We want a big six-axis robot arm for investment foundries. Our buyers build shell-making lines and will fit it in as the handler: it dips ceramic moulds in slurry, turns them to drain and holds them in a sand drum. They want one arm for every line they sell, so 235 kg at the tool flange and 2.55 m from the base's turning axis to the wrist centre. Count on 1,500 a year. It has to cost us no more than €24,000 to make, without the controller.

It must swing at least 150° each way at the base, tip the moulds at least 105° each way from straight, and roll them 300° each way at 150°/s. The tool face is ISO 9409-1, 160 circle, M12. Their tanks suit an arm whose foot stands 600 mm above the floor. Its stand must fit a 1.1 m square, and everything together, tool and moulds included, must stay under 1.8 t for their lift trucks. Ship it with a tool for three moulds. Each weighs 9 kg, is 255 mm across and 455 tall, and comes on a 16 mm steel stem with a cross hole. They need 150 mm of air between them, must pass a 950 mm drum mouth, and must be picked up and set down without a hand. Wet slurry and sharp dust get everywhere, so keep them out of the gears and electrics. The arm must still know its position after a year switched off, and a fitter must be able to free any single joint at the robot.

Our controller cabinet exists: 400 V motors, 24 V, and the lines have air at 6 bar. We have our own machining, gear cutting and grinding, sheet metal, welding, paint and assembly. We buy from iron and light-metal foundries, forges, die casters, rubber and plastic moulders, extruders, spring makers, heat treaters and board houses.

The designer's answer:

**What 235 kg does at full stretch**

The shoulder stands 320 mm ahead of the base axis, the lower arm is 1,075 long, and elbow to wrist centre is √(200² + 1,142.5²) = 1,160. With the lower arm leaning 85°, that gives 320 + 1,071 + 1,160 = 2,551 mm. The flange lies 200 further out.

The payload alone then puts 235 × 9.81 × 2.43 = 5.6 kN m on the shoulder, 3.1 kN m on the elbow and 0.46 kN m on the wrist. The arm's own weight comes on top. A load held far out sizes the shoulder and elbow.

**Taking the lean off the shoulder**

The shoulder's cycloidal reducer is rated at 5,390 N m, so the payload alone would overload it. A larger reducer and motor would cost more on every robot. A counterweight 0.6 m behind the joint would need 8,600 / (9.81 × 0.6) = 1,460 kg, which breaks the mass limit.

A spring balancer does the job. Its rod pulls on a pin 250 mm from the axis. Three nested springs give about 18 kN with the arm upright and 36 kN at full lean, where the lever is 0.24 m: 8.6 kN m. The outer wire, 26 mm thick on a 300 mm mean diameter, then sees 8 × 16.9 kN × 300 / (π × 26³) = 735 MPa. The wire's curvature makes it about 820, and each full swing halves it. That calls for hot-coiled, hardened, shot-peened and preset spring steel, whose fatigue life isn't worked out yet. Neighbouring springs are wound in opposite hands so that they can't mesh.

**One arm on one side, in iron**

A lower arm with two cheeks would need a second bearing at each joint. A parallelogram that drives the elbow from below would add open pivots in abrasive dust. I use one arm on the right, carried by the main bearings inside the reducers. It saves castings and machining, which the cost aim asks for.

The structure is ductile iron, sand-cast. Aluminium has less than half the stiffness, and weldments need jigs and stress relief 1,500 times a year. The lower arm is a closed box with 15 mm walls between its joints, and is bowed forward to clear the balancer. Machined faces carry 3 mm of stock, and heavy places are cored out.

The large covers are sand-cast aluminium; this volume is low for die-casting tools of their size. Brackets and flat covers are laser-cut. Pins and shafts are turned. Dampers, grommet and button caps are moulded NBR.

**Six drives**

*Base.* Gravity puts no torque on it. The payload at 2.75 m has an inertia of 1,780 kg m², and with the arm I estimate 3,100. The peak of 7,840 N m reaches 100°/s in about 0.7 s. A 20:96 gear pair ahead of a hollow 35.6:1 reducer leaves a 96 mm bore for cables. A soft steel stop pin 277 mm off the axis bears the 28 kN of a peak-torque stop. It folds before the castings yield, and is then changed. Whether pin and socket halt a loaded arm at full speed, ½ × 3,100 × 1.75² = 4.7 kJ, must still be calculated.

*Shoulder.* With the balancer I estimate up to 5,390 N m at 30° of lean, which is exactly the reducer's rating. An estimate can't show that this holds: the springs must be set from weighed parts.

*Elbow.* The payload's 3.1 kN m and about 1.2 kN m from the wrist already exceed the rated 4,010 N m; the peak is 10,040. A larger reducer hangs more weight on a shoulder that has no reserve, so for now I limit the duty. The elbow must get a reducer and motor of the shoulder's size, rated 5,390 N m, and a wider housing and arm head, since that reducer is 428 mm across instead of 328. Even without the added iron, the extra 48 kg put 48 × 9.81 × 0.54 = 254 N m on the shoulder at 30° of lean, so the balancer's springs have to be worked out anew. The model below still lacks this and the mould catches. Both hold up its release, as do the leads' missing conduit and glands, the tube's missing stop, and the balancer housing until its first castings prove sound.

*Tube roll.* Two spur stages give 76.4:1 and 1,320 N m, against 461 N m with the payload at the flange and the wrist bent square. The tube runs in taper roller bearings about 365 mm apart; the payload loads the front one with 2.3 × 1.48 / 0.365 = 9.3 kN.

*Wrist bend.* A bevel pair and two spur stages give 78.75:1 and 1,330 N m against the same 461.

*Tool roll.* A 125.8:1 reducer gives 680 N m, enough for 235 kg held 0.29 m off the axis.

Bought reducers on tube roll and wrist bend would be simpler. Our own gear shop can cut the spur gears, so cost decides for them. They are case-hardened 16MnCr5 on fixed centres, graded for 0.05 mm of backlash, or 0.1 in the first mesh of the tube roll.

**A slim wrist**

The bend motor is 250 mm long with its cover. Set across the fork, it would add that length to one cheek. I point it back into the tube and turn the drive with the bevel pair, which keeps the wrist 396 mm wide over its covers. A toothed coupling slides, so bevel thrust stays off the motor's shaft.

The last gear is held by eleven M10 screws over a diamond-coated washer: 11 × 40 kN × 0.4 × 0.038 m = 6,700 N m, against a peak of 3,000.

**Slurry outside, oil and cables inside**

Gears run in closed oil rooms with FKM lip seals and O-rings. Covers without a gasket or O-ring sit in flange sealant. Motor leads climb through the base's bore, the lower arm and the tube. Over 735 mm of tube they twist 300° each way, or 408° a metre. Round the shoulder and elbow they lie open, and the top of the base's bore and the tube's rear mouth are unsealed; the conduit and glands they need aren't in the model yet.

From the shoulder on, the tool's air hose and cable run outside in clamps. They are easier to change there, but exposed. The tool line ends at a rotary feed-through, so rolling the moulds does not wind it up.

A board in the frame counts turns on a battery: 2.6 Ah at an estimated 0.2 mA is about 18 months. A second board frees each brake with its own button.

**Three moulds through a drum mouth**

The hanger holds its sockets at a radius of 277 mm. The stems are 480 apart, which leaves 225 mm between moulds, and the circle round all three is 809 mm. A spring-closed gripper should keep hold if air fails, but its 900 N are given at 6 bar; the spring's own force must be checked against the loaded hanger. Its jaws open 15 mm each, enough to clear the 13 mm locating pins.

**Building it and getting back in**

The base joint comes first, then connector box, cradle, shoulder and lower arm. The balancer is closed under a press and hung in its cradle. Elbow and wrist are built as units at the bench; the elbow's own motor follows once its unit is on the arm. Boards and harness follow, then the covers, the pedestal and last the mould hanger.

Four screws hold each motor; for the base motor the hose bracket above it must come off first, and for the wrist-bend motor the wrist must first come off the tube. The battery sits behind its own hatch.

**Check against the brief**

- 235 kg: missed as a continuous rating with the forearm level, because the elbow exceeds its rated torque. It stays within peak. The shoulder has no reserve, so loads centred ahead of the flange must be lighter.
- Reach: met, 2,551 mm.
- Base swing, tip and roll: met, ±170°, ±120° and ±360° at 190°/s.
- Tool face: met in size, eleven M12 threads and a 12 mm pin hole on a 160 mm circle, round a 100 mm bore; the bore's H7 fit must be called out.
- Foot height and stand: met, 600 mm and 880 × 945 mm.
- Mass: to be weighed. I estimate 1.58 t, or 1.63 t with the larger elbow reducer and motor, and their wider castings come on top; the limit is 1.8 t.
- Moulds: met, 225 mm of air and an 809 mm circle. Hands-free pick-up is to be tested for the loaded hanger, and missed for single moulds: each is first fixed to the hanger by hand, with one screw. The screw must give way to a spring catch that snaps into the stem's cross hole and is drawn at the rack, which must hold each stem with its hole towards the catch, or the mould drops when tipped; the catch's hold in slurry has to be tested. The sockets' 16 mm bore must widen too, as it leaves a 16 mm stem no play.
- Slurry and dust: missed until the outside leads are enclosed and the mouths of the base's bore and the tube are sealed; then to be tested.
- Position after a year: to be tested.
- Freeing one joint: met, six buttons; they need the 24 V supply.
- Controller and air: met, 400 V motors, 24 V brakes and a 6 bar gripper.
- 1,500 a year: to be tested in the first series.
- €24,000: not costed, which must be done before release. Sand castings, the one-sided arm and our own spur gears serve it; the larger elbow reducer and motor and the catches add to it.

Other weak spots: the balancer housing may have small voids at its nose and beside a trunnion, so the first castings are to be sectioned. It holds 36 kN of spring and could burst there, so I have the foundry feed or chill both places, and every housing must pass an ultrasonic test before its springs go in. Tube roll and tool roll have no hard stops. The tube needs one, or an overrun could tear its leads. Some large sheet and casting edges need deburring by hand.

design.py (build123d, millimetres) builds the pieces and their assembly, and ends with product, the parts list, where each made piece names the folder of its shop programs. Its other words: bodies: what moves as one, the first standing still; joins: how the copies of a body hold; joints: a tree, each at 0 in the pose drawn; loops: pins that close a linkage; couples: gears, screws, belts and cables; springs: their two ends; order: each copy with the way it comes from, and how far; show: about six seconds of the product at work; stands: false if it is held, hung or bolted down; mounted: what a wall, door or bench holds; yearly: how many are made in a year; spec: the ratings, loads, sizes and flows of such a product; drives: what moves each axis; tools: tool points with their payload; harnesses: wires and cables with their ends, holds and runs, cut to length; tolerances: datums, sizes and fits that matter, by piece. Part 1 of 6:

FILE: design.py
"""Six-axis foundry robot, 235 kg at 2.55 m, on its pedestal, with gripper and mould hanger."""
import math
from dataclasses import dataclass, replace
from functools import cache

from build123d import *


# ---------------------------------------------------------------- axes and pose
# Each link has its own axes: X forward, Y to the robot's left, Z up, as the robot stands at zero.
PEDESTAL_H = 600
SHOULDER = (320, 780)
LOWER_ARM = 1075
ELBOW_RISE = 200
UPPER_ARM = 1142.5
FLANGE_FACE = 200
POSE = {1: 69, 2: -3, 3: 37, 4: 0, 5: 59, 6: 0}
RANGE = {1: (-170, 170), 2: (-65, 85), 3: (-180, 70), 4: (-300, 300), 5: (-120, 120), 6: (-360, 360)}
TRUNNION = (-390, 645)
BALANCER_Y = -190
CRANK_R, CRANK_ANGLE = 250, 191  # the balancer's pin on the lower arm
CENTRE = (0, 0)
ARM_TOP = (0, LOWER_ARM)
AXIS4 = (0, ELBOW_RISE)

STOCK = 3  # on the machined faces of castings
LEAD_IN = 1
EDGE_BREAK, SHEET_BREAK = 1, 0.4  # chamfers on the cut edges of castings and thick plate, and of sheet that is too large to tumble
FACED = -(STOCK + EDGE_BREAK)  # the end of a pad that is machined is cast with a chamfer, of which the edge break stays
SEAL_UNDER, SEAL_CONE = 6, 7  # a shaft that enters its seal unseen begins so much under size, with a cone so long (DIN 3760)
GASKET, GASKET_SET = 1, 0.8
DOWEL, DOWEL_LENGTH, DOWEL_PLAY = 8, 24, 0.2
GAUGE = 8  # each of axes 1 to 5 has a reamed hole in both its links, which take one gauge only at zero
PITCH = {3: 0.5, 4: 0.7, 5: 0.8, 6: 1, 8: 1.25, 10: 1.5, 12: 1.75, 16: 2, 20: 2.5, 24: 3}
G_QUARTER, G_HALF = 13.157, 20.955  # ISO 228 pipe threads
PITCH |= {G_QUARTER: 1.337, G_HALF: 1.814}
TAP_DRILL = {3: 2.5, 4: 3.3, 5: 4.2, 6: 5, 8: 6.8, 10: 8.5, 12: 10.2, 16: 14, 20: 17.5, 24: 21, G_QUARTER: 11.8, G_HALF: 19}
CLEARANCE = {3: 3.4, 4: 4.5, 5: 5.5, 6: 6.6, 8: 9, 10: 11, 12: 13.5, 16: 17.5, 20: 22, 24: 25}
CLINCH = {4: (5.4, 7.9, 2), 5: (6.4, 8.7, 2), 6: (8.7, 11, 4)}  # self-clinching nuts: shank, body, height
HEAD = {3: 5.5, 4: 7, 5: 8.5, 6: 10, 8: 13, 10: 16, 12: 18, 16: 24, 20: 30, 24: 46, G_QUARTER: 18, G_HALF: 26}


def polar(r, angle, centre=CENTRE):
    return (centre[0] + r * math.cos(math.radians(angle)), centre[1] + r * math.sin(math.radians(angle)))


CRANK = polar(CRANK_R, CRANK_ANGLE)
CRANK_NOW = polar(CRANK_R, CRANK_ANGLE - POSE[2], SHOULDER)
ROD_REACH = math.dist(CRANK_NOW, TRUNNION)
BALANCER_TILT = math.degrees(math.atan2(CRANK_NOW[1] - TRUNNION[1], CRANK_NOW[0] - TRUNNION[0]))

FRAME = Pos(0, 0, PEDESTAL_H) * Rot(0, 0, 180)
BASE = FRAME * Rot(0, 0, -POSE[1])
ARM = FRAME * Pos(SHOULDER[0], 0, SHOULDER[1]) * Rot(0, POSE[2], 0)
ELBOW = ARM * Pos(0, 0, LOWER_ARM) * Rot(0, POSE[3], 0)
TUBE = ELBOW * Pos(0, 0, ELBOW_RISE) * Rot(POSE[4], 0, 0)
WRIST = TUBE * Pos(UPPER_ARM, 0, 0)
TILT = WRIST * Rot(0, POSE[5], 0)
TOOL = TILT * Rot(POSE[6], 0, 0)
CRADLE = FRAME * Pos(TRUNNION[0], BALANCER_Y, TRUNNION[1])
BALANCER = CRADLE * Rot(0, -BALANCER_TILT, 0)
ROD = BALANCER * Pos(ROD_REACH, 0, 0)


# ---------------------------------------------------------------- sketches
# A sketch lies square to "x", "y" or "z" at a level; its corners are (u, v) or (u, v, radius) on the other two axes.
def spot(axis, u, v, level):
    return Vector(*{"x": (level, u, v), "y": (u, level, v), "z": (u, v, level)}[axis[-1]])


def sign(face):
    return -1 if face[0] == "-" else 1


def normal(face):
    return spot(face, 0, 0, sign(face))


def on(face, centre, level, turn=0):
    """The place of a piece whose Z stands on that face."""
    return Plane(spot(face, *centre, level), spot(face, *polar(1, turn), 0), normal(face)).location


def ring(d, count, start=0, centre=CENTRE):
    return [polar(d / 2, start + 360 * k / count, centre) for k in range(count)]


def grid(us, vs):
    return [(u, v) for u in us for v in vs]


def rect(u0, u1, v0, v1, r=0):
    return [(u0, v0, r), (u1, v0, r), (u1, v1, r), (u0, v1, r)]


def square(side, r=0, centre=CENTRE):
    return rect(centre[0] - side / 2, centre[0] + side / 2, centre[1] - side / 2, centre[1] + side / 2, r)


def mirrored(half):
    """Corners that are symmetric about v = 0."""
    return half + [(c[0], -c[1], *c[2:]) for c in half[::-1] if c[1]]


def plaque(length, width, centre):
    """The cast field, pointed both ways, that shows how an axis turns."""
    return swung(mirrored([(length / 2, 0, 3), ((length - width) / 2, width / 2, 3), ((width - length) / 2, width / 2, 3), (-length / 2, 0, 3)]), 0, centre)


def swung(corners, angle, centre=CENTRE):
    return [(*polar(c[1], angle + 90, polar(c[0], angle, centre)), *c[2:]) for c in corners]


def belt(circles):
    """The corners of a belt laid anticlockwise round circles (u, v, r); it passes inside those with a negative r."""
    ways = [math.atan2(b[1] - a[1], b[0] - a[0]) - math.acos((a[2] - b[2]) / math.dist(a[:2], b[:2])) for a, b in zip(circles, circles[1:] + circles[:1])]
    corners = []
    for k, (u, v, r) in enumerate(circles):
        wrap = (ways[k] - ways[k - 1]) % math.copysign(math.tau, r)
        count = math.ceil(abs(wrap) / 2)
        corners += [(*polar(r / math.cos(wrap / count / 2), math.degrees(ways[k - 1] + wrap * (i + 0.5) / count), (u, v)), abs(r)) for i in range(count)]
    return corners


def legs(corners):
    """Each corner with its radius and the unit ways in and out of it."""
    points = [Vector(*c[:2]) for c in corners]
    return [(p, (*c, 0)[2], (p - points[k - 1]).normalized(), (points[(k + 1) % len(points)] - p).normalized()) for k, (p, c) in enumerate(zip(points, corners))]


def inset(corners, by):
    """The outline that runs so far inside this one."""
    hand = math.copysign(1, sum(a[0] * b[1] - a[1] * b[0] for a, b in zip(corners, corners[1:] + corners[:1])))
    inner = []
    for p, r, a, b in legs(corners):
        q = p + Vector(-a.Y - b.Y, a.X + b.X) * (hand * by / (1 + a.dot(b)))
        inner.append((q.X, q.Y, r and max(r - by * math.copysign(1, hand * a.cross(b).Z), 1)))
    return inner


def bends(corners):
    """Start, middle and end of the arc at each corner."""
    arcs = []
    for p, r, a, b in legs(corners):
        half = math.acos(max(-1, min(1, a.dot(b)))) / 2
        arcs.append((p - a * r * math.tan(half), p + (b - a).normalized() * r * (1 / math.cos(half) - 1), p + b * r * math.tan(half)) if r else (p, p, p))
    return arcs


def sketch(corners, place):
    arcs, lines = [[place(p.X, p.Y) for p in arc] for arc in bends(corners)], []
    for arc, following in zip(arcs, arcs[1:] + arcs[:1]):
        if (arc[2] - arc[0]).length > 1e-6:
            lines.append(Edge.make_three_point_arc(*arc))
        if (following[0] - arc[2]).length > 1e-6:
            lines.append(Edge.make_line(arc[2], following[0]))
    return Face(Wire(lines))


def outline(axis, corners, level):
    return sketch(corners, lambda u, v: spot(axis, u, v, level))


# ---------------------------------------------------------------- features of the part that is being built
CUT, KEEP, ASIDE = Mode.SUBTRACT, Mode.INTERSECT, Mode.PRIVATE


def merge(solid, mode, blend):
    if mode != ASIDE:
        add(solid, mode=mode)
    if blend:
        fillet(edges(Select.NEW), blend)
    return solid


def pad(axis, corners, start, end, edge=(0, 0), draft=0, blend=0, mode=Mode.ADD):
    """An extrusion that narrows by its draft from start to end, with the edges at each end rounded (chamfered, if negative) and a blend where it meets the part."""
    if draft:
        tip = inset(corners, abs(end - start) * math.tan(math.radians(draft)))
        solid = loft([outline(axis, corners, start), outline(axis, tip, end)], ruled=True, mode=ASIDE).solid()
    else:
        solid = extrude(outline(axis, corners, start), end - start, dir=normal(axis[-1]), mode=ASIDE).solid()
    for level, radius in zip((start, end), edge):
        if radius:
            rim = [e for e in solid.edges() if abs(e.center().dot(normal(axis[-1])) - level) < 1e-4]
            solid = solid.fillet(radius, rim) if radius > 0 else solid.chamfer(-radius, None, rim)
    return merge(solid, mode, blend)


def turned(axis, profile, centre=CENTRE, blend=0, mode=Mode.ADD):
    """A revolve of corners (radius, level) about the axis through centre."""
    half = sketch(profile, lambda r, level: spot(axis, centre[0], centre[1] - r, level))
    return merge(revolve(half, Axis(spot(axis, *centre, 0), normal(axis[-1])), mode=ASIDE).solid(), mode, blend)


def rod(d, start, end, bore=0):
    return [(bore / 2, start), (d / 2, start), (d / 2, end), (bore / 2, end)]


def stepped(start, steps, bore=0, edge=0.5, leads=()):
    """The profile of a shaft or wheel from steps (diameter, up to level), chamfered at both ends and at the mouths of its bore; the diameters in leads have a lead-in.
    A third size in a step is the length of a cone that leads to it."""
    profile, level = [], start
    for k, (d, end, *cone) in enumerate(steps):
        rises, falls = (d in leads and 0 <= i < len(steps) and steps[i][0] < d for i in (k - 1, k + 1))
        profile += [(d / 2 - LEAD_IN, level), (d / 2, level + 2 * LEAD_IN)] if rises else [(d / 2, level + sum(cone))]
        profile += [(d / 2, end - 2 * LEAD_IN), (d / 2 - LEAD_IN, end)] if falls else [(d / 2, end)]
        level = end
    first, last = steps[0][0] / 2, steps[-1][0] / 2
    profile = [(first - edge, start), (first, start + edge), *profile[1:-1], (last, level - edge), (last - edge, level)]
    r = bore / 2
    return profile + ([(r + edge, level), (r, level - edge), (r, start + edge), (r + edge, start)] if bore else [(0, level), (0, start)])


def pattern(solid, axis, spots, mode=Mode.ADD):
    add([solid.moved(Pos(spot(axis, *s, 0))) for s in spots], mode=mode)


def rest(face, level):
    """A small cast flat, on which the casting stands in its fixture."""
    pad(face, square(3000), level, level + 20 * sign(face), mode=CUT)


def bosses(axis, spots, d, root, top, edge=2):
    """Cast bosses, d across at the top, whose edge is rounded (chamfered, if negative)."""
    rim = [(d / 2, top, edge)] if edge > 0 else [(d / 2, top - math.copysign(edge, top - root)), (d / 2 + edge, top)]
    pattern(turned(axis, [(0, root), (d / 2 + abs(top - root) / 12, root), *rim, (0, top)], mode=ASIDE), axis, spots)


@dataclass
class Holes:
    """Holes that enter a face at a level: "drill", "flat" (a counterbore or spot face), "tap" or "ream"."""
    face: str
    level: float
    spots: list
    d: float
    depth: float
    kind: str = "drill"

    @property
    def pilot(self):
        """The drill's diameter and its depth to the shoulder."""
        if self.kind == "tap":
            return TAP_DRILL[self.d], self.depth + 2 * PITCH[self.d]
        return (self.d - (0.2 if self.d <= 13 else 0.5), self.depth + 0.5) if self.kind == "ream" else (self.d, self.depth)

    def tools(self):
        d, deep = self.pilot
        profile = [(0, -1), (self.d / 2, -1), (self.d / 2, self.depth)] + ([(d / 2, self.depth), (d / 2, deep)] if d < self.d else [])
        profile.append((0, deep if self.kind == "flat" else deep + 0.3 * d))
        hole = turned(self.face, [(r, self.level - sign(self.face) * h) for r, h in profile], mode=ASIDE)
        return [hole.moved(Pos(spot(self.face, *s, 0))) for s in self.spots]

    def threads(self):
        return [{"male": False, "d": self.d, "pitch": PITCH[self.d], "from": list(spot(self.face, *s, self.level)),
                 "to": list(spot(self.face, *s, self.level - sign(self.face) * self.depth))} for s in self.spots]


@dataclass
class Seat:
    """A bore from its mouth down to a floor, with a lead-in; without a mouth, a round machined face. Inside core the casting is open."""
    face: str
    centre: tuple
    d: float
    floor: float
    mouth: float = None
    core: float = 0
    lead_in: bool = True

    def tools(self):
        r, s = self.d / 2, sign(self.face)
        if self.mouth is None:
            profile = rod(self.d, self.floor, self.floor + s * (STOCK + 1), self.core)
        elif not self.lead_in:
            profile = rod(self.d, self.floor, self.mouth + s)
        else:
            profile = [(0, self.floor), (r, self.floor), (r, self.mouth - s * LEAD_IN), (r + 2 * LEAD_IN, self.mouth + s * LEAD_IN), (0, self.mouth + s * LEAD_IN)]
        return [turned(self.face, profile, self.centre, mode=ASIDE)]


@dataclass
class Flat:
    """A machined face: a band of that width along the corners, and so many laps further in."""
    face: str
    corners: list
    level: float
    width: float = 50
    laps: int = 1

    def tools(self):
        return [pad(self.face, inset(self.corners, -self.width / 2), self.level, self.level + sign(self.face) * (STOCK + 1), mode=ASIDE)]


@dataclass
class BackFaces:
    """Screw seats behind a flange, cut from its rim by a disc cutter that stops at the spots; with a lap, it enters through a bore and goes round a circle of that radius."""
    face: str
    level: float
    spots: list
    d: float
    width: float
    lap: float = 0

    def tools(self):
        return [turned(self.face, rod(self.d + 2 * self.lap, self.level, self.level - sign(self.face) * self.width), s, mode=ASIDE) for s in self.spots]


@dataclass
class RingLeads:
    """Cones in the mouths of holes of diameter d, over which an O-ring slides in (ISO 3601-2)."""
    face: str
    level: float
    spots: list
    d: float
    length: float = 1.5
    angle: float = 20

    def radius(self, depth):
        return self.d / 2 + (self.length - depth) * math.tan(math.radians(self.angle))

    def tools(self):
        ends = (-1, self.length + 1)
        profile = [(0, ends[0]), *[(self.radius(h), h) for h in ends], (0, ends[1])]
        return [turned(self.face, [(r, self.level - sign(self.face) * h) for r, h in profile], s, mode=ASIDE) for s in self.spots]


def machine(*cuts):
    """Faces and seats first, then the holes."""
    for kind in (Flat, Seat, BackFaces, Holes, RingLeads):
        if tools := [tool for cut in cuts if isinstance(cut, kind) for tool in cut.tools()]:
            add(tools, mode=CUT)


@dataclass
class Screws:
    """A set of screws whose heads look along face and bear at seat; their thread begins at joint. sink: the depth of the counterbores."""
    face: str
    seat: float
    joint: float
    spots: list
    d: float
    length: float
    sink: float = 0
    kind: str = "ISO4762"

    @property
    def sunk(self):
        return [Holes(self.face, self.seat + sign(self.face) * self.sink, self.spots, math.ceil(HEAD[self.d] + 1.5), self.sink, "flat")] if self.sink else []

    def holes(self, start, end):
        return Holes(self.face, start, self.spots, CLEARANCE[self.d], abs(end - start) + 0.5)

    @property
    def through(self):
        return self.sunk + [self.holes(self.seat, self.joint)]

    @property
    def tapped(self):
        return Holes(self.face, self.joint, self.spots, self.d, math.ceil(self.length - abs(self.seat - self.joint) + 2 * PITCH[self.d]), "tap")

    @property
    def places(self):
        return [on(self.face, s, self.seat) for s in self.spots]

    def clinched(self, t):
        """The holes for their clinch nuts, in sheet of that thickness."""
        return Holes(self.face, self.joint, self.spots, CLINCH[self.d][0], t + 0.5)


def dowel_holes(face, level, spots):
    return Holes(face, level, spots, DOWEL, DOWEL_LENGTH / 2 + 1, "ream")


def matched_holes(face, level, spots, through):
    """A cover's dowel holes. They get their last size together with the housing's, while mandrels hold the bearing seats of both in line."""
    return Holes(face, level, spots, DOWEL, through + 1, "ream")


def clocking_hole(face, level, spots):
    """Where a pilot centres a piece on a bought unit, the unit's dowel only clocks it."""
    return Holes(face, level, spots, DOWEL + DOWEL_PLAY, DOWEL_LENGTH / 2 + 1)


def gauge_hole(face, level, at, depth=10):
    return Holes(face, level, [at], GAUGE, depth, "ream")


def grease_screws(face, seat, spots, sink):
    """They close the ways by which grease goes in and the old comes out."""
    return Screws(face, seat, seat, spots, 5, 6, sink)


def plugs(face, seat, spots, size=G_HALF):
    return Screws(face, seat, seat, spots, size, 12 if size == G_HALF else 8, 6, "DIN908")


def port(plug, depth):
    """Spot face and thread of a plug, through the wall."""
    return [*plug.sunk, Holes(plug.face, plug.seat, plug.spots, plug.d, depth, "tap")]


def offset_port(plug, depth, at, end):
    """A port whose oil way lies off its middle, at that place, and ends at that level. The way starts from a flat floor, so that its drill doesn't walk"""
    floor = plug.seat - sign(plug.face) * (depth + 10)
    return [*port(plug, depth), Holes(plug.face, plug.seat, plug.spots, 18, depth + 10, "flat"), Holes(plug.face, floor, [at], 10, abs(floor - end))]


def spot_faced(screws, d):
    """Spot faces and threads in the cast bosses that these screws go into."""
    return [Holes(screws.face, screws.joint + STOCK * sign(screws.face), screws.spots, d, STOCK, "flat"), screws.tapped]


@dataclass
class Gear:
    """Involute spur teeth about Z, 20 degrees, with a tooth on +X."""
    module: float
    teeth: int
    start: float
    end: float
    shift: float = 0
    backlash: float = 0.08

    @property
    def tip(self):
        return self.module * (self.teeth + 2 + 2 * self.shift)

    def cut(self):
        pitch_r, pressure = self.module * self.teeth / 2, math.radians(20)
        base, root, over = pitch_r * math.cos(pressure), self.tip / 2 - 2.25 * self.module, self.tip / 2 + 0.05 * self.module
        thick = self.module * (math.pi / 2 + 2 * self.shift * math.tan(pressure)) - self.backlash
        foot = base if base - root > 0.5 else root
        radii = [foot + (over - foot) * (k / 5) ** 1.5 for k in range(6)]
        rolls = [math.acos(min(1, base / r)) for r in radii]
        halves = [math.degrees(thick / 2 / pitch_r + math.tan(pressure) - pressure - math.tan(a) + a) for a in rolls]
        halves[0] += math.degrees(0.04 * self.module / root) if foot == root else 0  # the hob's tip leaves the foot a little thicker
        step, at, lines = 360 / self.teeth, lambda r, angle: Vector(*polar(r, angle), self.start), []
        for middle in (step * k for k in range(self.teeth)):
            rising, falling = ([at(r, middle + side * h) for r, h in zip(radii, halves)] for side in (-1, 1))
            floor = [falling[0], *([at(root, middle + 1.03 * halves[0]), at(root, middle + step - 1.03 * halves[0])] if foot > root else []), at(radii[0], middle + step - halves[0])]
            flanks = [Edge.make_three_point_arc(f[0], f[3], f[5]) if foot == root else Edge.make_spline(f) for f in (rising, falling[::-1])]
            lines += [flanks[0], Edge.make_line(rising[-1], falling[-1]), flanks[1], *(Edge.make_line(a, b) for a, b in zip(floor, floor[1:]))]
        gaps = Face(Wire.make_circle(over + 1, Plane.XY.offset(self.start)), [Wire(lines)])
        extrude(gaps, self.end - self.start, dir=(0, 0, 1), mode=CUT)


def apart(pinion, wheel):
    return pinion.module * (pinion.teeth + wheel.teeth) / 2


@dataclass
class Bevel:
    """Bevel teeth about Z, 20 degrees, with the apex at the origin and a tooth on +X. The spiral is drawn straight"""
    module: float
    teeth: int
    mate: int
    shift: float
    toe: float = 2 / 3  # of the way from the apex to the heel
    backlash: float = 0.04

    def heel(self, height, share=1):
        """Radius and level of a place so high over the pitch cone."""
        cone = math.degrees(math.atan2(self.teeth, self.mate))
        return tuple(share * v for v in polar(height, -cone, (self.module * self.teeth / 2, self.module * self.mate / 2)))

    @property
    def tips(self):
        return [self.heel(self.module * (0.85 + self.shift), share) for share in (self.toe, 1)]

    def cut(self):
        back_r, pressure = self.module * self.teeth / 2 * math.hypot(1, self.teeth / self.mate), math.radians(20)
        base, root, over = back_r * math.cos(pressure), back_r - self.module * (1.05 - self.shift), back_r + self.module * (0.95 + self.shift)
        space, foot = self.module * (math.pi / 2 - 2 * self.shift * math.tan(pressure)) + self.backlash, max(base, root)

        def section(share):
            def at(r, side):
                roll = math.acos(min(1, base / r))
                u, v = polar(r, side * math.degrees(space / 2 / back_r - math.tan(pressure) + pressure + math.tan(roll) - roll))
                x, z = self.heel(u - back_r, share)
                return Vector(x, share * v, z)
            flanks = [Edge.make_spline([at(foot + (over - foot) * (k / 5) ** 1.5, side) for k in range(6)]) for side in (1, -1)]
            floor = [at(foot, 1), *([at(root, 1), at(root, -1)] if foot > root else []), at(foot, -1)]
            return Face(Wire([*flanks, Edge.make_three_point_arc(*(at(over, side) for side in (1, 0, -1))), *(Edge.make_line(a, b) for a, b in zip(floor, floor[1:]))]))
        gap = loft([section(self.toe - 0.03), section(1.02)], ruled=True, mode=ASIDE).solid()
        add([gap.moved(Rot(0, 0, 360 * (k + 0.5) / self.teeth)) for k in range(self.teeth)], mode=CUT)


@dataclass
class Key:
    """A parallel key on the +X side of a shaft of diameter d (DIN 6885): sunk so deep in the shaft, about its middle at level."""
    d: float
    width: float
    height: float
    length: float
    sunk: float
    level: float

    @property
    def top(self):
        return self.d / 2 - self.sunk + self.height

    @property
    def corners(self):
        return rect(-self.width / 2, self.width / 2, self.level - self.length / 2, self.level + self.length / 2, self.width / 2)

    def seat(self):
        pad("x", self.corners, self.d / 2 - self.sunk, self.d / 2 + 1, mode=CUT)

    def way(self, start, end):
        pad("z", rect(0, self.top + 0.3, -self.width / 2 - 0.01, self.width / 2 + 0.01), start, end, mode=CUT)


@dataclass
class Groove:
    """The groove in a spigot for an O-ring that seals in a bore of d: squeezed 15%, filled to 85% at most."""
    d: float
    level: float
    cord: float

    @property
    def root(self):
        return self.d - 1.7 * self.cord

    @property
    def half(self):
        return self.cord / 2 + 0.25

    def cut(self, axis, centre=CENTRE):
        turned(axis, rod(self.d + 2, self.level - self.half, self.level + self.half, self.root), centre, mode=CUT)


@dataclass
class Clamp:
    """A rubber-lined cable clamp on one M6 screw; its eye lies toward turn."""
    link: Location
    face: str
    level: float
    at: tuple
    turn: float
    d: float

    @property
    def place(self):
        return self.link * on(self.face, self.at, self.level, self.turn)

    @property
    def screw(self):
        return Screws(self.face, self.level + 2 * sign(self.face), self.level, [self.at], 6, 12)

    @property
    def cuts(self):
        """Spot face and thread on a cast boss."""
        return [Holes(self.face, self.level + STOCK * sign(self.face), [self.at], 32, STOCK, "flat"), self.screw.tapped]


@dataclass
class Angle:
    """A bracket of sheet: a plate on z = 0, and along y = 0 a flange bent up to that height. The plate's corners begin and end at the flange's two ends."""
    t: float
    corners: list
    height: float
    holes: list
    edge: float = 0  # the chamfer round the plate, and round the hole that a hose passes
    hose: Holes = None

    @property
    def radius(self):
        return 1.5 * self.t

    @property
    def plate(self):
        start = -self.t - self.radius
        return [(self.corners[0][0], start), *self.corners, (self.corners[-1][0], start)]

    def build(self):
        t, r = self.t, self.radius
        with BuildPart() as bracket:
            pad("z", self.plate, 0, t, edge=(-self.edge, -self.edge))
            pad("x", [(-t - r - 1, 0), (0, 0, t + r), (0, self.height), (-t, self.height), (-t, t, r), (-t - r - 1, t)], self.corners[0][0], self.corners[-1][0])
            machine(*self.holes)
            if self.hose:
                chamfer(edges().filter_by(GeomType.CIRCLE).filter_by(lambda e: abs(e.radius - self.hose.d / 2) < 1e-4), self.edge)
        return bracket.part


# ---------------------------------------------------------------- standard parts
@cache
def make_screw(kind, d, length):
    tip = min(0.6, 0.12 * d)
    shank = [(0, -length), (d / 2 - tip, -length), (d / 2, tip - length), (d / 2, 0)]
    with BuildPart() as screw:
        if kind == "ISO4017":
            turned("z", shank + [(0, 0)])
            with BuildSketch():
                RegularPolygon(0.75 * d, 6, major_radius=False)
            extrude(amount=0.625 * d)
        elif kind == "DIN906":  # its taper is left out
            turned("z", shank + [(0, 0)])
            with BuildSketch():
                RegularPolygon(0.24 * d, 6, major_radius=False)
            extrude(amount=-length / 2, mode=CUT)
        else:
            high, key = (4, 0.48 * d) if kind == "DIN908" else (d, 0.82 * d)
            turned("z", shank + [(HEAD[d] / 2, 0), (HEAD[d] / 2, 0.9 * high), (HEAD[d] / 2 - 0.09 * high, high), (0, high)])
            with BuildSketch(Plane.XY.offset(high)):
                RegularPolygon(key / 2, 6, major_radius=False)
            extrude(amount=-0.67 * key, mode=CUT)
    return screw.part


def make_round(profile, axis="z"):
    with BuildPart() as piece:
        turned(axis, profile)
    return piece.part


def make_inner_ring(bore, outside, width):
    """A bearing's inner ring with its rollers and cage."""
    rim, race = bore + 0.3 * (outside - bore), bore + 0.7 * (outside - bore) - 0.06
    return make_round(stepped(0, [(rim, 1.5), (race, width - 1.5), (rim, width)], bore))


def make_outer_ring(bore, outside, width):
    return make_round(stepped(0, [(outside, width)], bore + 0.7 * (outside - bore)))


def make_grooved_ring(bore, outside, width):
    """The outer ring of a deep groove bearing, whose shoulders keep it on its balls."""
    race = bore + 0.7 * (outside - bore)
    with BuildPart() as outer:
        turned("z", stepped(0, [(outside, width)], race - 4))
        turned("z", rod(race, 1.47, width - 1.47), mode=CUT)
    return outer.part


def make_lip_seal(bore, outside, width):
    r, big = bore / 2, outside / 2
    return make_round([(r + 1, 0), (big, 0), (big, width), (big - 2, width), (big - 2, 2), (r + 3, 2), (r + 2, width - 1), (r, width - 1), (r, width - 3)])


def make_o_ring(bore, cord):
    with BuildPart() as seal:
        Torus((bore + cord) / 2, cord / 2)
    return seal.part


def make_clinch_nut(d):
    shank, body, high = CLINCH[d]
    return make_round([(d / 2, -0.9), (shank / 2, -0.9), (shank / 2, 0), (body / 2, 0), (body / 2, high), (d / 2, high)])


def make_hexagon(flats, height, *holes, stud=None):
    """A nut, or with a stud (diameter, length) below it a spacer."""
    with BuildPart() as piece:
        with BuildSketch():
            RegularPolygon(flats / 2, 6, major_radius=False)
        extrude(amount=height)
        if stud:
            turned("z", rod(stud[0], -stud[1], 0))
        machine(*holes)
    return piece.part


def make_dowel(d, length):
    return make_round(stepped(0, [(d, length)], edge=d / 10))


def make_key(key):
    with BuildPart() as piece:
        pad("x", key.corners, key.top - key.height, key.top)
    return piece.part


def clamp_eye(d):
    return (d / 2 + 10, d / 2 + 2.5)


@cache
def make_cable_clamp(d):
    eye = clamp_eye(d)
    with BuildPart() as clamp:
        pad("z", [(-7, -7, 6), (eye[0], -7), (eye[0], 7), (-7, 7, 6)], 0, 2)
        turned("y", rod(d + 4, -7, 7, d), eye)
        Hole(CLEARANCE[6] / 2)
    return clamp.part


# bore, outside, width
TRUNNION_BEARING, EYE_BEARING = (50, 90, 23), (35, 72, 23)
NOSE_BEARING, TAIL_BEARING = (140, 190, 32), (130, 180, 32)
SHAFT_BEARING, TILT_BEARING = (25, 47, 15), (100, 140, 20)
RING_FIT = 0.03  # outer rings sit in N7 or P7 bores
SHIM = 0.5  # chosen at assembly, for the bearings' preload and the bevel pair's mesh
# The spur gears of axes 4 and 5 run on fixed centres, each bored within SEAT_PLACE or TILT_SEAT_PLACE. That moves a mesh's backlash of 0.05 by 0.049 at most, and the wheels are graded to the centres as measured
# Their flanks are to be ground after hardening; here they are hobbed to size
MESH_PLAY = 0.025  # each gear's share of the backlash
SEAT_PLACE, TILT_SEAT_PLACE, GRIP_PLACE = 0.065, 0.07, 0.03  # the zones of the axes: of a bearing seat, of the two milled seats of axis 5, and of the grip's pins and bushes
SHAFT_SEAT, CONE_RELIEF = SHAFT_BEARING[1] - RING_FIT, 40
DECK_SEAL, NOSE_SEAL, TAIL_SEAL, TILT_SEAL, ROD_SEAL = (110, 130, 12), (170, 200, 15), (100, 120, 12), (100, 125, 8), (45, 62, 8)
SUPPORT_SEAL, TRUNNION_SEAL = (120, 140, 7.5), (62, 80, 10)


def shaft_seat(face, at, floor, mouth):
    """For the cup of a gear shaft's bearing, with a relief under its cone."""
    return [Seat(face, at, SHAFT_SEAT, floor, mouth), Seat(face, at, CONE_RELIEF, floor - 2 * sign(face), floor, lead_in=False)]


# ---------------------------------------------------------------- servo motors: flange face on z = 0, shaft toward +Z
@dataclass
class MotorFrame:
    flange: float
    flange_t: float
    flats: float
    land: float  # the width of each flat side
    circle: float
    screw: int
    pilot: float
    pilot_h: float
    shaft: float
    shaft_h: float
    bore: float  # takes the pinion's shank
    bore_depth: float
    gap: float
    bearing: tuple
    tail: float  # rear shield, brake and resolver
    cover_h: float
    o_ring: tuple

    @property
    def section(self):
        a, b = self.flats / 2, self.land / 2
        return [c for k in range(4) for c in swung([(a, -b, 8), (a, b, 8)], 90 * k)]

    @property
    def cover_screws(self):
        return Screws("+z", self.cover_h - 14, 0, ring(round((self.flats + self.land) / math.sqrt(2)) - 20, 4, 45), 5, self.cover_h - 5, 14)

    def screws(self, face, level, centre, turn=0):
        return Screws(face, level + sign(face) * self.flange_t, level, ring(self.circle, 4, 45 + turn, centre), self.screw, 2.5 * self.screw + 5)

    def seat(self, face, level, centre, depth):
        return Seat(face, centre, self.pilot, level - sign(face) * depth, level, self.pilot)


LARGE = MotorFrame(180, 15, 176, 94, 215, 10, 95, 10, 40, 30, 24, 48, 100, (72, 17), 85, 40, (89.5, 3))
SMALL = MotorFrame(125, 12, 122, 58, 145, 8, 80, 8, 35, 8, 22, 35, 72, (62, 14), 66, 30, (76, 2))
MOTORS = {1: (LARGE, 215), 2: (LARGE, 280), 3: (LARGE, 215), 4: (SMALL, 220), 5: (SMALL, 220), 6: (SMALL, 160)}
SOCKET_OFFSET, POST_HOLE, COVER_ROOF = 13, 22, 5
POSTS = grid([38], (SOCKET_OFFSET, -SOCKET_OFFSET))
POST_LEADS = RingLeads("-z", SMALL.cover_h - COVER_ROOF, POSTS, POST_HOLE)  # inside the cover, where the posts' O-rings enter
SHRINK, WHEEL_SHRINK = 0.03, 0.055  # interference of pressed shanks, and of wheels that go on warm


def post_ring(axis):
    """Seals a socket's post in the cover of motor 4 or 5"""
    size, length = MOTORS[axis]
    return Groove(POST_HOLE, 2 - length - size.cover_h, 2)


def motor_socket(axis, side):
    """The mouth of the power (side 1) or resolver socket (side -1), and the way out of it."""
    size, length = MOTORS[axis]
    if axis in (4, 5):
        return (POSTS[0][0], side * SOCKET_OFFSET, -length - size.cover_h - 2), (0, 0, -1)
    if axis == 6:
        return (size.flats / 2 + 3, side * SOCKET_OFFSET, -MOTOR6_X), (1, 0, 0)
    return (size.flats / 2 + 14, side * SOCKET_OFFSET, 20 - length), (1, 0, 0)


@cache
def make_motor_housing(axis):
    size, length = MOTORS[axis]
    shield, corner = size.bearing[1] + 8, (size.flats + size.land) / 2 / math.sqrt(2)
    with BuildPart() as housing:
        pad("z", size.section, -length, -size.flange_t)
        for angle in range(45, 360, 90):  # cooling flutes
            for v in (-size.land / 6, size.land / 6):
                pad("z", swung(rect(corner - 3, corner + 5, v - 4, v + 4, 2), angle), 40 - length, -size.flange_t, mode=CUT)
        seam = size.tail - length
        add(pad("z", square(size.flange + 9), seam - 1, seam, mode=ASIDE) - pad("z", inset(size.section, 1), seam - 1, seam, mode=ASIDE), mode=CUT)
        pad("z", square(size.flange, 12), -size.flange_t, 0)
        turned("z", stepped(-1, [(size.pilot - 0.03, size.pilot_h)]))
        Groove(size.pilot, size.pilot_h / 2, size.o_ring[1]).cut("z")
        # rooms for the bearings, stator, brake and resolver
        turned("z", stepped(-length - 1, [(50, 22 - length), (size.flats - 36, seam - size.bearing[1] - 2), (size.shaft + 12, seam - size.bearing[1]), (size.bearing[0], seam),
                                         (size.flats - 12, -shield), (size.bearing[0], -8), (size.shaft + 0.5, size.pilot_h + 1)]), mode=CUT)
        for side in (1, -1):
            (x, y, z), out = motor_socket(axis, side)
            if out[0]:
                turned("x", rod(22, size.flats / 2 - 1, x), (y, z))
            else:
                turned("z", stepped(z, [(POST_HOLE - 0.3, 1 - length)]), (x, y))
                post_ring(axis).cut("z", (x, y))
        if size is LARGE:
            pad("x", rect(-32, 32, 4 - length, 36 - length, 15), size.flats / 2 - 1, size.flats / 2 + 6, edge=(0, 2))
        machine(Holes("+z", 0, ring(size.circle, 4, 45), CLEARANCE[size.screw], size.flange_t + 1), motor_cover_threads(axis))
    return housing.part


def motor_cover_threads(axis):
    size, length = MOTORS[axis]
    return Holes("-z", -length, size.cover_screws.spots, 5, 12, "tap")


def motor_stack(axis):
    """Where the laminations begin and end."""
    size, length = MOTORS[axis]
    heads = size.flange / 12
    return round(size.tail - length + heads), round(-size.bearing[1] - 8 - heads)


def motor_bearing_levels(axis):
    size, length = MOTORS[axis]
    return -size.bearing[1] - 8, size.tail - length - size.bearing[1]


@cache
def make_motor_stator(axis):
    size, (start, end) = MOTORS[axis][0], motor_stack(axis)
    inner, outer = size.gap / 2, size.flats / 2 - 6
    with BuildPart() as stator:
        turned("z", rect(inner, outer, start, end))
        turned("z", rect(inner + 3, outer - 4, start - 9, end + 9, 5))  # winding heads
    return stator.part


@cache
def make_motor_rotor(axis):
    (size, length), (start, end) = MOTORS[axis], motor_stack(axis)
    with BuildPart() as rotor:
        turned("z", stepped(2 - length, [(20, 22 - length), (size.shaft, start), (size.gap - 1.6, end), (size.shaft, size.shaft_h)]))
        turned("z", rod(size.bore, size.shaft_h - size.bore_depth, size.shaft_h), mode=CUT)
    return rotor.part


def make_motor_bearing(size):
    return make_round(stepped(0, [size.bearing], size.shaft + 0.04))


def make_motor_brake(size):  # coil, armature and pressure plate
    high = size.tail - size.bearing[1] - 26
    return make_round(stepped(0, [(size.flats - 36, high - 10), (size.flats - 50, high - 5), (size.flats - 40, high)], size.shaft + 1))


def make_resolver():
    return make_round(stepped(0, [(42, 4), (50, 14), (42, 18)], 20.6))


def motor_cover_room(size):
    room = pad("z", inset(size.section, 4), -STOCK, size.cover_h - COVER_ROOF, edge=(0, 3), draft=2, mode=ASIDE)
    return room.cut(*[turned("z", [(0, -4), (10, -4), (11.5, size.cover_h), (0, size.cover_h)], s, mode=ASIDE) for s in size.cover_screws.spots])


def motor_cover_casting(size):
    with BuildPart() as cover:
        pad("z", inset(size.section, -0.1), -STOCK, size.cover_h, edge=(0, 7), draft=2)
        turned("z", [(0, size.cover_h - 1), (0.42 * size.flats, size.cover_h - 1), (0.2 * size.flats, size.cover_h + 1.5, 100), (0, size.cover_h + 1.5)])
        add(motor_cover_room(size), mode=CUT)
    return cover.part


def motor_cover_cuts(size, windows=False):
    sockets = [Holes("+z", size.cover_h + 2, POSTS, POST_HOLE, 12, "ream")]
    return [Flat("-z", inset(size.section, 12), 0), *size.cover_screws.through, *(sockets if windows else [])]


def make_motor_cover(size, windows=False):
    with BuildPart() as cover:
        add(motor_cover_casting(size))
        machine(*motor_cover_cuts(size, windows), *([POST_LEADS] if windows else []))
    return cover.part


def make_input_gear(size, reach, gear):
    """A reducer's input gear, with the shank that is pressed into the motor's shaft."""
    with BuildPart() as piece:
        turned("z", stepped(size.shaft_h - size.bore_depth + 2, [(size.bore + SHRINK, size.shaft_h), (size.bore + 6, reach), (gear.tip, gear.end)]))
        gear.cut()
    return piece.part


def hob_relief(gear):
    """The neck behind the teeth on a small motor's shaft, where the hob runs out and a puller grips."""
    return [(13, SMALL.shaft_h + 1), (7, gear.start - 7, 30), (7, gear.start + 1.5, 1.5), (13, gear.start + 1.5)]


# ---------------------------------------------------------------- pedestal
FOOT_BOLTS = Screws("+z", 42, 0, grid((240, -240), (320, -320)) + grid((320, -320), (240, -240)), 24, 80, kind="ISO4017")
PEDESTAL_TOP, PEDESTAL_WINDOW, PEDESTAL_T = rect(-365, 445, -500, 365, 10), [(-275, -190, 30), (-190, -290, 30), (-190, -410, 30), (190, -410, 30), (190, -290, 30), (345, -130, 30), (345, 130, 30), (190, 275, 30), (-190, 275, 30), (-275, 190, 30)], 40
PEDESTAL_THREADS = Holes("+z", 0, FOOT_BOLTS.spots, 24, PEDESTAL_T + 7, "tap")
LEG, LEG_WALL, LEGS = 120, 6, grid((-280, 360), (-425, 280))
FLOOR_PLATE, FLOOR_T = square(240, 10), 20
ANCHOR_HOLES = Holes("+z", FLOOR_T, grid((-90, 90), (-90, 90)), 26, FLOOR_T)
LEG_VENT = Holes("+z", FLOOR_T, [CENTRE], 26, FLOOR_T)
LEG_LENGTH = PEDESTAL_H - PEDESTAL_T - FLOOR_T


def make_plate(corners, t, *holes, windows=(), edge=0):
    with BuildPart() as plate:
        pad("z", corners, 0, t, edge=(-edge, -edge))
        for window in windows:
            pad("z", window, -1, t + 1, mode=CUT)
        machine(*holes)
    return plate.part


def make_pedestal_top():
    with BuildPart() as top:
        pad("z", PEDESTAL_TOP, -PEDESTAL_T, 0)
        pad("z", PEDESTAL_WINDOW, -PEDESTAL_T, 0, mode=CUT)
        chamfer(faces().filter_by(Plane.XY).edges(), EDGE_BREAK)
        machine(PEDESTAL_THREADS)
    return top.part


def make_pedestal_leg():
    return make_plate(square(LEG, 2 * LEG_WALL), LEG_LENGTH, windows=[square(LEG - 2 * LEG_WALL, LEG_WALL)])


def make_floor_plate():
    return make_plate(FLOOR_PLATE, FLOOR_T, ANCHOR_HOLES, LEG_VENT)


# ---------------------------------------------------------------- base and connector box
BASE_TOP, CARRIER1_FACE, CARRIER1_D, FRAME_FACE = 227, 222, 310, 295
BOX_FRONT, BOX_REAR, BOX_HALF, BOX_LOW, BOX_HIGH, BOX_T = -422, -592, 280, 8, 202, 3
# Wall and frame of the box are welded tight all round. The lid and the connector plate each close a window of the frame, on a gasket
LID_T, FOAM, FOAM_SET = 2, 3, 2
BOX_ROW = [105 * (k - 2.5) for k in range(6)]  # of the screws along it
CARRIER1_SCREWS = Screws("-z", 192, CARRIER1_FACE, ring(250, 18), 16, 55, 8)
BOX_SCREWS = Screws("-x", BOX_FRONT - BOX_T, BOX_FRONT, grid((-108, 108), (35, 150)), 8, 20)
LID_SCREWS = Screws("+z", BOX_HIGH + FOAM_SET + LID_T, BOX_HIGH, grid((BOX_FRONT - 18, BOX_REAR + 18), BOX_ROW), 5, 12)
PANEL_FACE = BOX_REAR - GASKET_SET - BOX_T
PANEL_SCREWS = Screws("-x", PANEL_FACE, BOX_REAR, grid(BOX_ROW, (BOX_LOW + 12.5, BOX_HIGH - 12.5)) + grid(BOX_ROW[::5], [(BOX_LOW + BOX_HIGH) / 2]), 5, 12)
POWER_PORT, CUSTOMER_PORT, SIGNAL_PORT, AIR_PORT = (135, 105), (-185, 105), (45, 60), (-60, 70)
SOCKET_FIXING, SOCKET_WINDOW = grid((-16, 16), (-65, 65)), rect(-17.5, 17.5, -54, 54, 3)  # bulkhead housing of size 24B
SIGNAL_FIXING, SIGNAL_WINDOW = grid((-9.9, 9.9), (-9.9, 9.9)), 20  # M23 flange socket
SOCKET_SCREWS = Screws("-x", PANEL_FACE - 5, PANEL_FACE, [s for at in (POWER_PORT, CUSTOMER_PORT) for s in swung(SOCKET_FIXING, 0, at)], 4, 12)
SPARE_PORTS, BLANK, BLANK_T = grid([213], (62, 138)), rect(-21, 21, -34, 34, 3), 2
BLANK_HOLES = Holes("+z", BLANK_T, grid([0], (-28, 28)), CLEARANCE[4], BLANK_T)
BLANK_SCREWS = Screws("-x", PANEL_FACE - BLANK_T, PANEL_FACE, [s for at in SPARE_PORTS for s in swung(BLANK_HOLES.spots, 0, at)], 4, 12)
REGULATOR_HOLES = grid((-52, 52), [40])
REGULATOR_SCREWS = Screws("-x", PANEL_FACE - 5, PANEL_FACE, [(AIR_PORT[0] + y, AIR_PORT[1] + z) for y, z in REGULATOR_HOLES], 5, 12)
BASE_CLAMP = Clamp(BASE, "-z", 105, (-215, 29), -90, 38)
BOTTOM_PLATE, BOTTOM_T = square(636, 310), 2
BOTTOM_SCREWS = Screws("-z", 12, 12 + BOTTOM_T, ring(612, 6, 30), 6, 12)
BOTTOM_HOLES = Holes("+z", BOTTOM_T, BOTTOM_SCREWS.spots + ring(300, 3), 7, BOTTOM_T)
BOTTOM_ACCESS = Holes("+z", BOTTOM_T, [BASE_CLAMP.at], 24, BOTTOM_T)  # for the driver, when the harness is changed through the tunnel
GAUGE1 = polar(238, -84)
# The base's earth terminal stands on a bare spot face, and the box's is a stud; they hold nothing else
LOCK_WASHER_T, EARTH_STUD_AT = 0.7, (200, 120)
EARTH_SCREW = Screws("-z", BASE_CLAMP.level - LOCK_WASHER_T, BASE_CLAMP.level, [(-250, 70)], 6, 12)
# The oil of axis 1 drains from below the main bearings, through the carrier and the base's neck. A dowel lines the two ways up
OIL_WAY, CARRIER1_DOWEL, OIL_RING, OIL_RING_ROOM = (0, -140), [(0, 140)], (14, 2), 1.6
DRAIN_PLUG = Screws("-y", -212, -212, [(OIL_WAY[0], 206)], G_HALF, 10, kind="DIN906")
BASE_FOOT = mirrored([(280, 128), (398, 120, 16), (512, 0, 34)])
BASE_CUTS = [
    *[Flat("-z", swung(mirrored([(355, 100), (390, 100), (480, 0)]), a), 0, 63, 2) for a in range(45, 360, 90)],
    Seat("+z", CENTRE, 400, BASE_TOP, core=CARRIER1_D - 10), Seat("+z", CENTRE, CARRIER1_D, CARRIER1_FACE, BASE_TOP, 112), Seat("+z", CENTRE, 150, CARRIER1_FACE - 5, CARRIER1_FACE, 112),
    Holes("+z", 48, FOOT_BOLTS.spots, 50, 10, "flat"), FOOT_BOLTS.holes(38, 0), Holes("+z", 44, ring(920, 4, 45), 16, 45), Holes("+z", 44, ring(856, 4, 45), 10, 20, "tap"),
    *CARRIER1_SCREWS.through, BOX_SCREWS.tapped, BOTTOM_SCREWS.tapped, *BASE_CLAMP.cuts, *spot_faced(EARTH_SCREW, 32), gauge_hole("+z", 192, GAUGE1),
    clocking_hole("+z", CARRIER1_FACE, CARRIER1_DOWEL), Holes("+z", CARRIER1_FACE, [OIL_WAY], 10, 16), Holes("-y", DRAIN_PLUG.joint, DRAIN_PLUG.spots, 12, OIL_WAY[1] - DRAIN_PLUG.joint + 5), DRAIN_PLUG.tapped]

def base_casting():
    with BuildPart() as foot:
        pad("z", BASE_FOOT, 4, 44, edge=(0, 8), draft=3)
        pad("z", mirrored([(345, 112, 10), (392, 112, 10), (498, 0, 26)]), 5, -STOCK, draft=5)
        for side in (1, -1):  # gussets
            pad("y", [(285, 30), (392, 30), (388, 52, 10), (356, 72, 30), (326, 176, 12), (285, 176)], side * 94, side * 116, edge=(7, 7))
    with BuildPart() as base:
        turned("z", [(0, 4), (336, 4), (330, 178, 12), (232, 183, 30), (195, 208, 16), (192, BASE_TOP + STOCK), (151, BASE_TOP + STOCK), (150, CARRIER1_FACE + STOCK), (0, CARRIER1_FACE + STOCK)])
        pad("z", rect(BOX_FRONT, -280, -132, 132, 6), 4, 174, edge=(0, 5))  # cable tunnel
        pad("z", rect(-322, -226, -27, 27, 12), 170, 256, edge=(0, 7), draft=4, blend=10)  # stop of axis 1
        add([foot.part.moved(Rot(0, 0, a)) for a in range(45, 360, 90)])
        rib = pad("z", [(226, -10, 7), (325, -16, 7), (325, 16, 7), (226, 10, 7)], 168, 192, edge=(0, 4), draft=5, mode=ASIDE)
        add([rib.moved(Rot(0, 0, a)) for a in range(-156, 157, 12)])
        turned("z", [(0, 0), (324, 0), (319, 166, 16), (222, 163, 30), (170, 188, 20), (58, 188, 10), (58, 240), (0, 240)], mode=CUT)
        pad("z", rect(-322, -205, -60, 60, 20), 176, 156, edge=(0, 6), draft=4)  # carries the stop
        pad("x", rect(-88, 88, 22, 154, 25), -280, BOX_FRONT - 10, mode=CUT)
        web = pad("y", [(160, 195), (160, 170, 10), (327, 70), (326, 170), (215, 178)], -6, 6, mode=ASIDE)
        add([web.moved(Rot(0, 0, a + d)) for a in range(45, 360, 90) for d in (-18, 18)])
        bosses("z", [BASE_CLAMP.at, *EARTH_SCREW.spots], 26, 176, BASE_CLAMP.level - STOCK)
        bosses("y", DRAIN_PLUG.spots, 34, -185, DRAIN_PLUG.joint)
        bosses("z", ring(622, 6, 30), 32, 45, BOTTOM_SCREWS.joint)
    return base.part


def finished(casting, cuts):
    with BuildPart() as piece:
        add(casting)
        machine(*cuts)
    return piece.part


def make_base():
    return finished(base_casting(), BASE_CUTS)


def make_bottom_plate():
    return make_plate(BOTTOM_PLATE, BOTTOM_T, BOTTOM_HOLES, BOTTOM_ACCESS)


BOX_WINDOW = rect(-88, 88, 24, 154, 25)
BOX_NUT_HOLES = [s.clinched(BOX_T) for s in (PANEL_SCREWS, LID_SCREWS)]
BOX_WALL_HOLES = [*BOX_SCREWS.through, Holes("+x", BOX_FRONT, [EARTH_STUD_AT], 6, BOX_T + 0.5)]
BOX_SIDE = [(BOX_FRONT, BOX_LOW), (BOX_FRONT, BOX_HIGH), (BOX_REAR, BOX_HIGH, 2 * BOX_T), (BOX_REAR, BOX_LOW, 2 * BOX_T)]
BOX_INSIDE = BOX_HALF - BOX_T
TOP_WINDOW, REAR_WINDOW = rect(BOX_REAR + 32, BOX_FRONT - 32, -250, 250, 10), rect(-250, 250, BOX_LOW + 20, BOX_HIGH - 20, 10)


def make_box_wall():
    t = BOX_T
    with BuildPart() as wall:
        pad("z", mirrored([(BOX_FRONT, BOX_HALF, 2 * t), (BOX_REAR, BOX_HALF), (BOX_REAR, BOX_INSIDE), (BOX_FRONT - t, BOX_INSIDE, t)]), BOX_LOW, BOX_HIGH)
        pad("y", BOX_SIDE, -BOX_HALF, BOX_HALF, mode=KEEP)
        pad("x", BOX_WINDOW, BOX_FRONT + 1, BOX_FRONT - t - 1, mode=CUT)
        machine(*BOX_WALL_HOLES)
    return wall.part


def make_box_frame():
    """Floor, rear and top, between the ends of the wall."""
    t = BOX_T
    with BuildPart() as frame:
        pad("y", BOX_SIDE, -BOX_INSIDE, BOX_INSIDE)
        pad("y", inset(BOX_SIDE, t), -BOX_HALF, BOX_HALF, mode=CUT)
        pad("z", mirrored([(BOX_FRONT - t, BOX_INSIDE, t), (BOX_REAR, BOX_INSIDE)]), BOX_LOW, BOX_HIGH, mode=KEEP)
        pad("z", TOP_WINDOW, BOX_HIGH + 1, BOX_HIGH - t - 1, mode=CUT)
        pad("x", REAR_WINDOW, BOX_REAR - 1, BOX_REAR + t + 1, mode=CUT)
        machine(*BOX_NUT_HOLES)
    return frame.part


LID, LID_GASKET = rect(BOX_REAR - 6, BOX_FRONT, -BOX_HALF, BOX_HALF, 2 * BOX_T), rect(BOX_REAR + 2 * BOX_T, BOX_FRONT, -BOX_HALF, BOX_HALF, 2 * BOX_T)
LID_HOLES = Holes("+z", FOAM, LID_SCREWS.spots, 6, FOAM)


def make_box_lid():
    return make_plate(LID, LID_T, LID_HOLES, edge=SHEET_BREAK)


def make_lid_gasket():
    return make_plate(LID_GASKET, FOAM, LID_HOLES, windows=[TOP_WINDOW])


def make_panel_gasket():
    return make_plate(PANEL_GASKET, GASKET, gasket_holes(PANEL_SCREWS), windows=[REAR_WINDOW])


PANEL, PANEL_GASKET = rect(-BOX_HALF, BOX_HALF, BOX_LOW, BOX_HIGH, 4), rect(-BOX_HALF, BOX_HALF, BOX_LOW + 2 * BOX_T, BOX_HIGH - 2 * BOX_T, 4)
PANEL_WINDOWS = [swung(SOCKET_WINDOW, 0, at) for at in (POWER_PORT, CUSTOMER_PORT)] + [swung(rect(-14, 14, -19, 19, 3), 0, at) for at in SPARE_PORTS]
SIGNAL_SCREWS = Screws("+x", PANEL_FACE + BOX_T, PANEL_FACE, swung(SIGNAL_FIXING, 0, SIGNAL_PORT), 3, 8)
PANEL_HOLES = [Holes("+z", BOX_T, spots, d, BOX_T) for spots, d in (
    (PANEL_SCREWS.spots, 6), ([AIR_PORT], 22), ([SIGNAL_PORT], SIGNAL_WINDOW), (SIGNAL_SCREWS.spots, CLEARANCE[3]),
    (SOCKET_SCREWS.spots + BLANK_SCREWS.spots, CLINCH[4][0]), (REGULATOR_SCREWS.spots, CLINCH[5][0]))]
SIGNAL_THREADS = Holes("-z", 0, SIGNAL_FIXING, SIGNAL_SCREWS.d, 4, "tap")


def make_connector_plate():
    return make_plate(PANEL, BOX_T, *PANEL_HOLES, windows=PANEL_WINDOWS, edge=SHEET_BREAK)


def make_blanking_plate():
    return make_plate(BLANK, BLANK_T, BLANK_HOLES)


def make_heavy_connector():
    """Bulkhead housing with its hood latched on."""
    with BuildPart() as connector:
        pad("z", rect(-38, 38, -76, 76, 6), 0, 5)
        pad("z", inset(SOCKET_WINDOW, 0.5), -12, 0)
        pad("z", rect(-32, 32, -58, 58, 8), 5, 34)
        pad("x", [(-55, 34), (55, 34), (55, 85, 8), (12, 122, 8), (-55, 122, 8)], -29, 29, edge=(5, 5))
        for side in (1, -1):  # locking levers
            pad("x", [(-46, 12, 4), (46, 12, 4), (38, 52, 4), (24, 52, 4), (20, 26, 4), (-20, 26, 4), (-24, 52, 4), (-38, 52, 4)], side * 28, side * 36)
        turned("z", stepped(120, [(44, 134), (38, 152)], edge=2), (0, -22))
        machine(Holes("+z", 5, SOCKET_FIXING, CLEARANCE[4], 5))
    return connector.part


def make_signal_connector():
    with BuildPart() as connector:
        pad("z", square(26, 3), 0, 4)
        turned("z", stepped(-14, [(SIGNAL_WINDOW - 0.3, 1), (23, 16), (27, 42), (25, 70), (18, 84)]))
        machine(SIGNAL_THREADS)
    return connector.part


def make_filter_regulator():
    with BuildPart() as unit:
        pad("z", rect(-60, 60, -22, 50, 4), 0, 5)
        pad("z", rect(-52, 52, -24, 24, 5), 5, 66, edge=(0, 3))
        turned("z", rod(18, -22, 0))
        turned("y", [(0, -120), (12, -120), (23, -105, 10), (23, -20), (0, -20)], (26, 38))  # filter bowl
        turned("y", stepped(-130, [(12, -110), (34, -60), (42, 44), (36, 80)], edge=2), (-26, 38))  # regulator and knob
        turned("z", stepped(60, [(14, 76), (50, 100)], edge=2), (-30, 4))  # gauge
        machine(Holes("+z", 5, REGULATOR_HOLES, 5.5, 5))
    return unit.part


# ---------------------------------------------------------------- axis 1
CASE1_SCREWS = Screws("-z", 262, FRAME_FACE, ring(400, 16, 11.25), 16, 60)
SPIGOT = 350  # of reducers 1 and 2
DECK, MOTOR1_SEAT, MOTOR1_ANGLE = 402, 440, 135
CENTRE_GEAR = Gear(3, 96, 350, 377)
PINION1 = Gear(3, 20, MOTOR1_SEAT - 379, MOTOR1_SEAT - 348)
# The centre gear runs between a bearing in the reducer and one that is pressed on its hub and floats in an H7 seat of the frame
CENTRE_BEARING, GEAR_ROOF, DECK_BOSS = (130, 165, 18), 384, 422
CENTRE_SEAT = CENTRE_BEARING[1]
CENTRE_TOP, DECK_SEAL_FLOOR = GEAR_ROOF + CENTRE_BEARING[2], DECK_BOSS - 5
MOTOR1_AT = polar(apart(PINION1, CENTRE_GEAR), MOTOR1_ANGLE)
REDUCER1_RATIO = 35.6
PINION1_PROFILE = stepped(-16, [(LARGE.bore + SHRINK, LARGE.shaft_h), (40, PINION1.start), (PINION1.tip, PINION1.end)])
CABLE_TUBE = stepped(CARRIER1_FACE - 5, [(149.9, CARRIER1_FACE), (DECK_SEAL[0], DECK_BOSS - 4), (DECK_SEAL[0] - SEAL_UNDER, DECK_BOSS + 6, SEAL_CONE)], 96, 1.5)
TUBE_RING = Groove(110.2, CARRIER1_FACE + 14, 3)
# The stop pin is of soft steel. It bears the drive's peak torque, 28 kN, and folds at about 50 kN, before its socket or the base's lug yields. It is then changed: a screw holds it in its socket.
STOP_PIN_AT, STOP_PIN_SEAT, STOP_BORE, STOP_DEPTH = (277, 0), 345, 46, 64
STOP_SHANK, STOP_BOSS = STOP_BORE - 0.1, 92
STOP_PIN = stepped(-130, [(36, -75), (STOP_SHANK, STOP_DEPTH)], edge=1.5, leads=[STOP_SHANK])
STOP_SCREW = Screws("+x", 321, 321, [(0, STOP_PIN_SEAT + 11)], 8, 25, 5)
STOP_DIMPLE = Holes("+x", STOP_BORE / 2, [(0, STOP_SCREW.spots[0][1] - STOP_PIN_SEAT)], 8.5, 5)


def make_reducer1_case():
    with BuildPart() as case:
        turned("z", stepped(232, [(370, 256), (394, FRAME_FACE), (SPIGOT - 0.08, 338)], CARRIER1_D + 0.1, 1))
        lug = pad("z", [(186, -24), (217, -16, 5), (217, 16, 5), (186, 24)], CASE1_SCREWS.seat, FRAME_FACE, mode=ASIDE)
        add([lug.moved(Rot(0, 0, 11.25 + 22.5 * k)) for k in range(16)])
        turned("z", rod(330.1, 249.95, 320.05), mode=CUT)  # main bearings
        Groove(SPIGOT, FRAME_FACE + 9, 5.7).cut("z")
        machine(Holes("-z", 250, CASE1_SCREWS.spots, 27, 12, "flat"), *CASE1_SCREWS.through)
    return case.part


def make_reducer1_carrier():
    with BuildPart() as carrier:
        turned("z", stepped(CARRIER1_FACE, [(CARRIER1_D - 0.08, 250), (330, 320), (CARRIER1_D - 0.05, 344)], 110.2, 1))
        turned("z", rod(150.1, 310, 345), mode=CUT)
        turned("z", rod(165.1, 310, 332.05), mode=CUT)  # bearing of the centre gear
        machine(CARRIER1_SCREWS.tapped, dowel_holes("-z", CARRIER1_FACE, CARRIER1_DOWEL), Holes("-z", CARRIER1_FACE, [OIL_WAY], OIL_RING[0] + 2 * OIL_RING[1], OIL_RING_ROOM, "flat"),
                Holes("-z", CARRIER1_FACE, [OIL_WAY], 10, 30), Holes("-y", -165, [(OIL_WAY[0], 248)], 8, 25))
    return carrier.part


def make_gear(profile, gear, *holes, key=None):
    with BuildPart() as piece:
        turned("z", profile)
        gear.cut()
        if key and profile[-1][0]:
            key.way(profile[0][1] - 1, max(c[1] for c in profile) + 1)
        elif key:
            key.seat()
        machine(*holes)
    return piece.part


def make_centre_gear():
    return make_gear(stepped(310.05, [(165, 332), (150, CENTRE_GEAR.start), (CENTRE_GEAR.tip, CENTRE_GEAR.end), (140, GEAR_ROOF), (CENTRE_BEARING[0] + 0.02, CENTRE_TOP)], 120), CENTRE_GEAR)


def make_axis_1_pinion():
    return make_gear(PINION1_PROFILE, PINION1)


def make_cable_tube():
    with BuildPart() as tube:
        turned("z", CABLE_TUBE)
        TUBE_RING.cut("z")
    return tube.part


def make_stop_pin():
    return finished(make_round(STOP_PIN), [STOP_DIMPLE])


# ---------------------------------------------------------------- frame
MOTOR2_SEAT, FRAME_SIDE, CASE2_FACE, HUB2_FACE = 150, -85, -45, -122
CASE2_SCREWS = Screws("-y", -80, CASE2_FACE, ring(402, 32, 0, SHOULDER), 12, 60)
MOTOR1_SCREWS = LARGE.screws("+z", MOTOR1_SEAT, MOTOR1_AT, 45)
MOTOR2_SCREWS = LARGE.screws("+y", MOTOR2_SEAT, SHOULDER)
SHELF = 345
CRADLE_FOOT = SHELF + 58  # the top of the cradle's foot, which the balancer's pull twists
CRADLE_SCREWS = Screws("+z", CRADLE_FOOT - 6, SHELF, grid([-348], (-75, -150, -230, -305)) + grid([-268], (-175, -305)), 16, 80, 10)
CRADLE_DOWELS = [(-308, -110), (-308, -270)]
POCKET = [(448, 528, 14), (269, 614, 22), (98, 598, 14), (98, 448, 50), (138, 382, 26), (300, 352, 50), (372, 420, 120)]
POCKET_FLOOR, POCKET_RIM = 50, 150
POCKET_ROOM = [(412, 526, 12), (266, 594, 14), (118, 580, 12), (118, 452, 30), (146, 406, 14), (294, 374, 34), (356, 432, 100)]
# The harness enters the pocket through a grommet, in whose well its cables are spread and potted on the harness board. A plate squeezes the grommet's flange on a pad, down to four sleeves
GROMMET, GROMMET_T, GROMMET_AT, GROMMET_PAD, GROMMET_BORE = 62, 28, (107, 539), 92, 27
GROMMET_FLANGE, GROMMET_FLANGE_T, GROMMET_SET, GROMMET_PLATE_T = square(84, 8), 6, 5, 3
GROMMET_WELL = [(0, 0), (23, 0), (22, GROMMET_T - 4), (0, GROMMET_T - 4)]
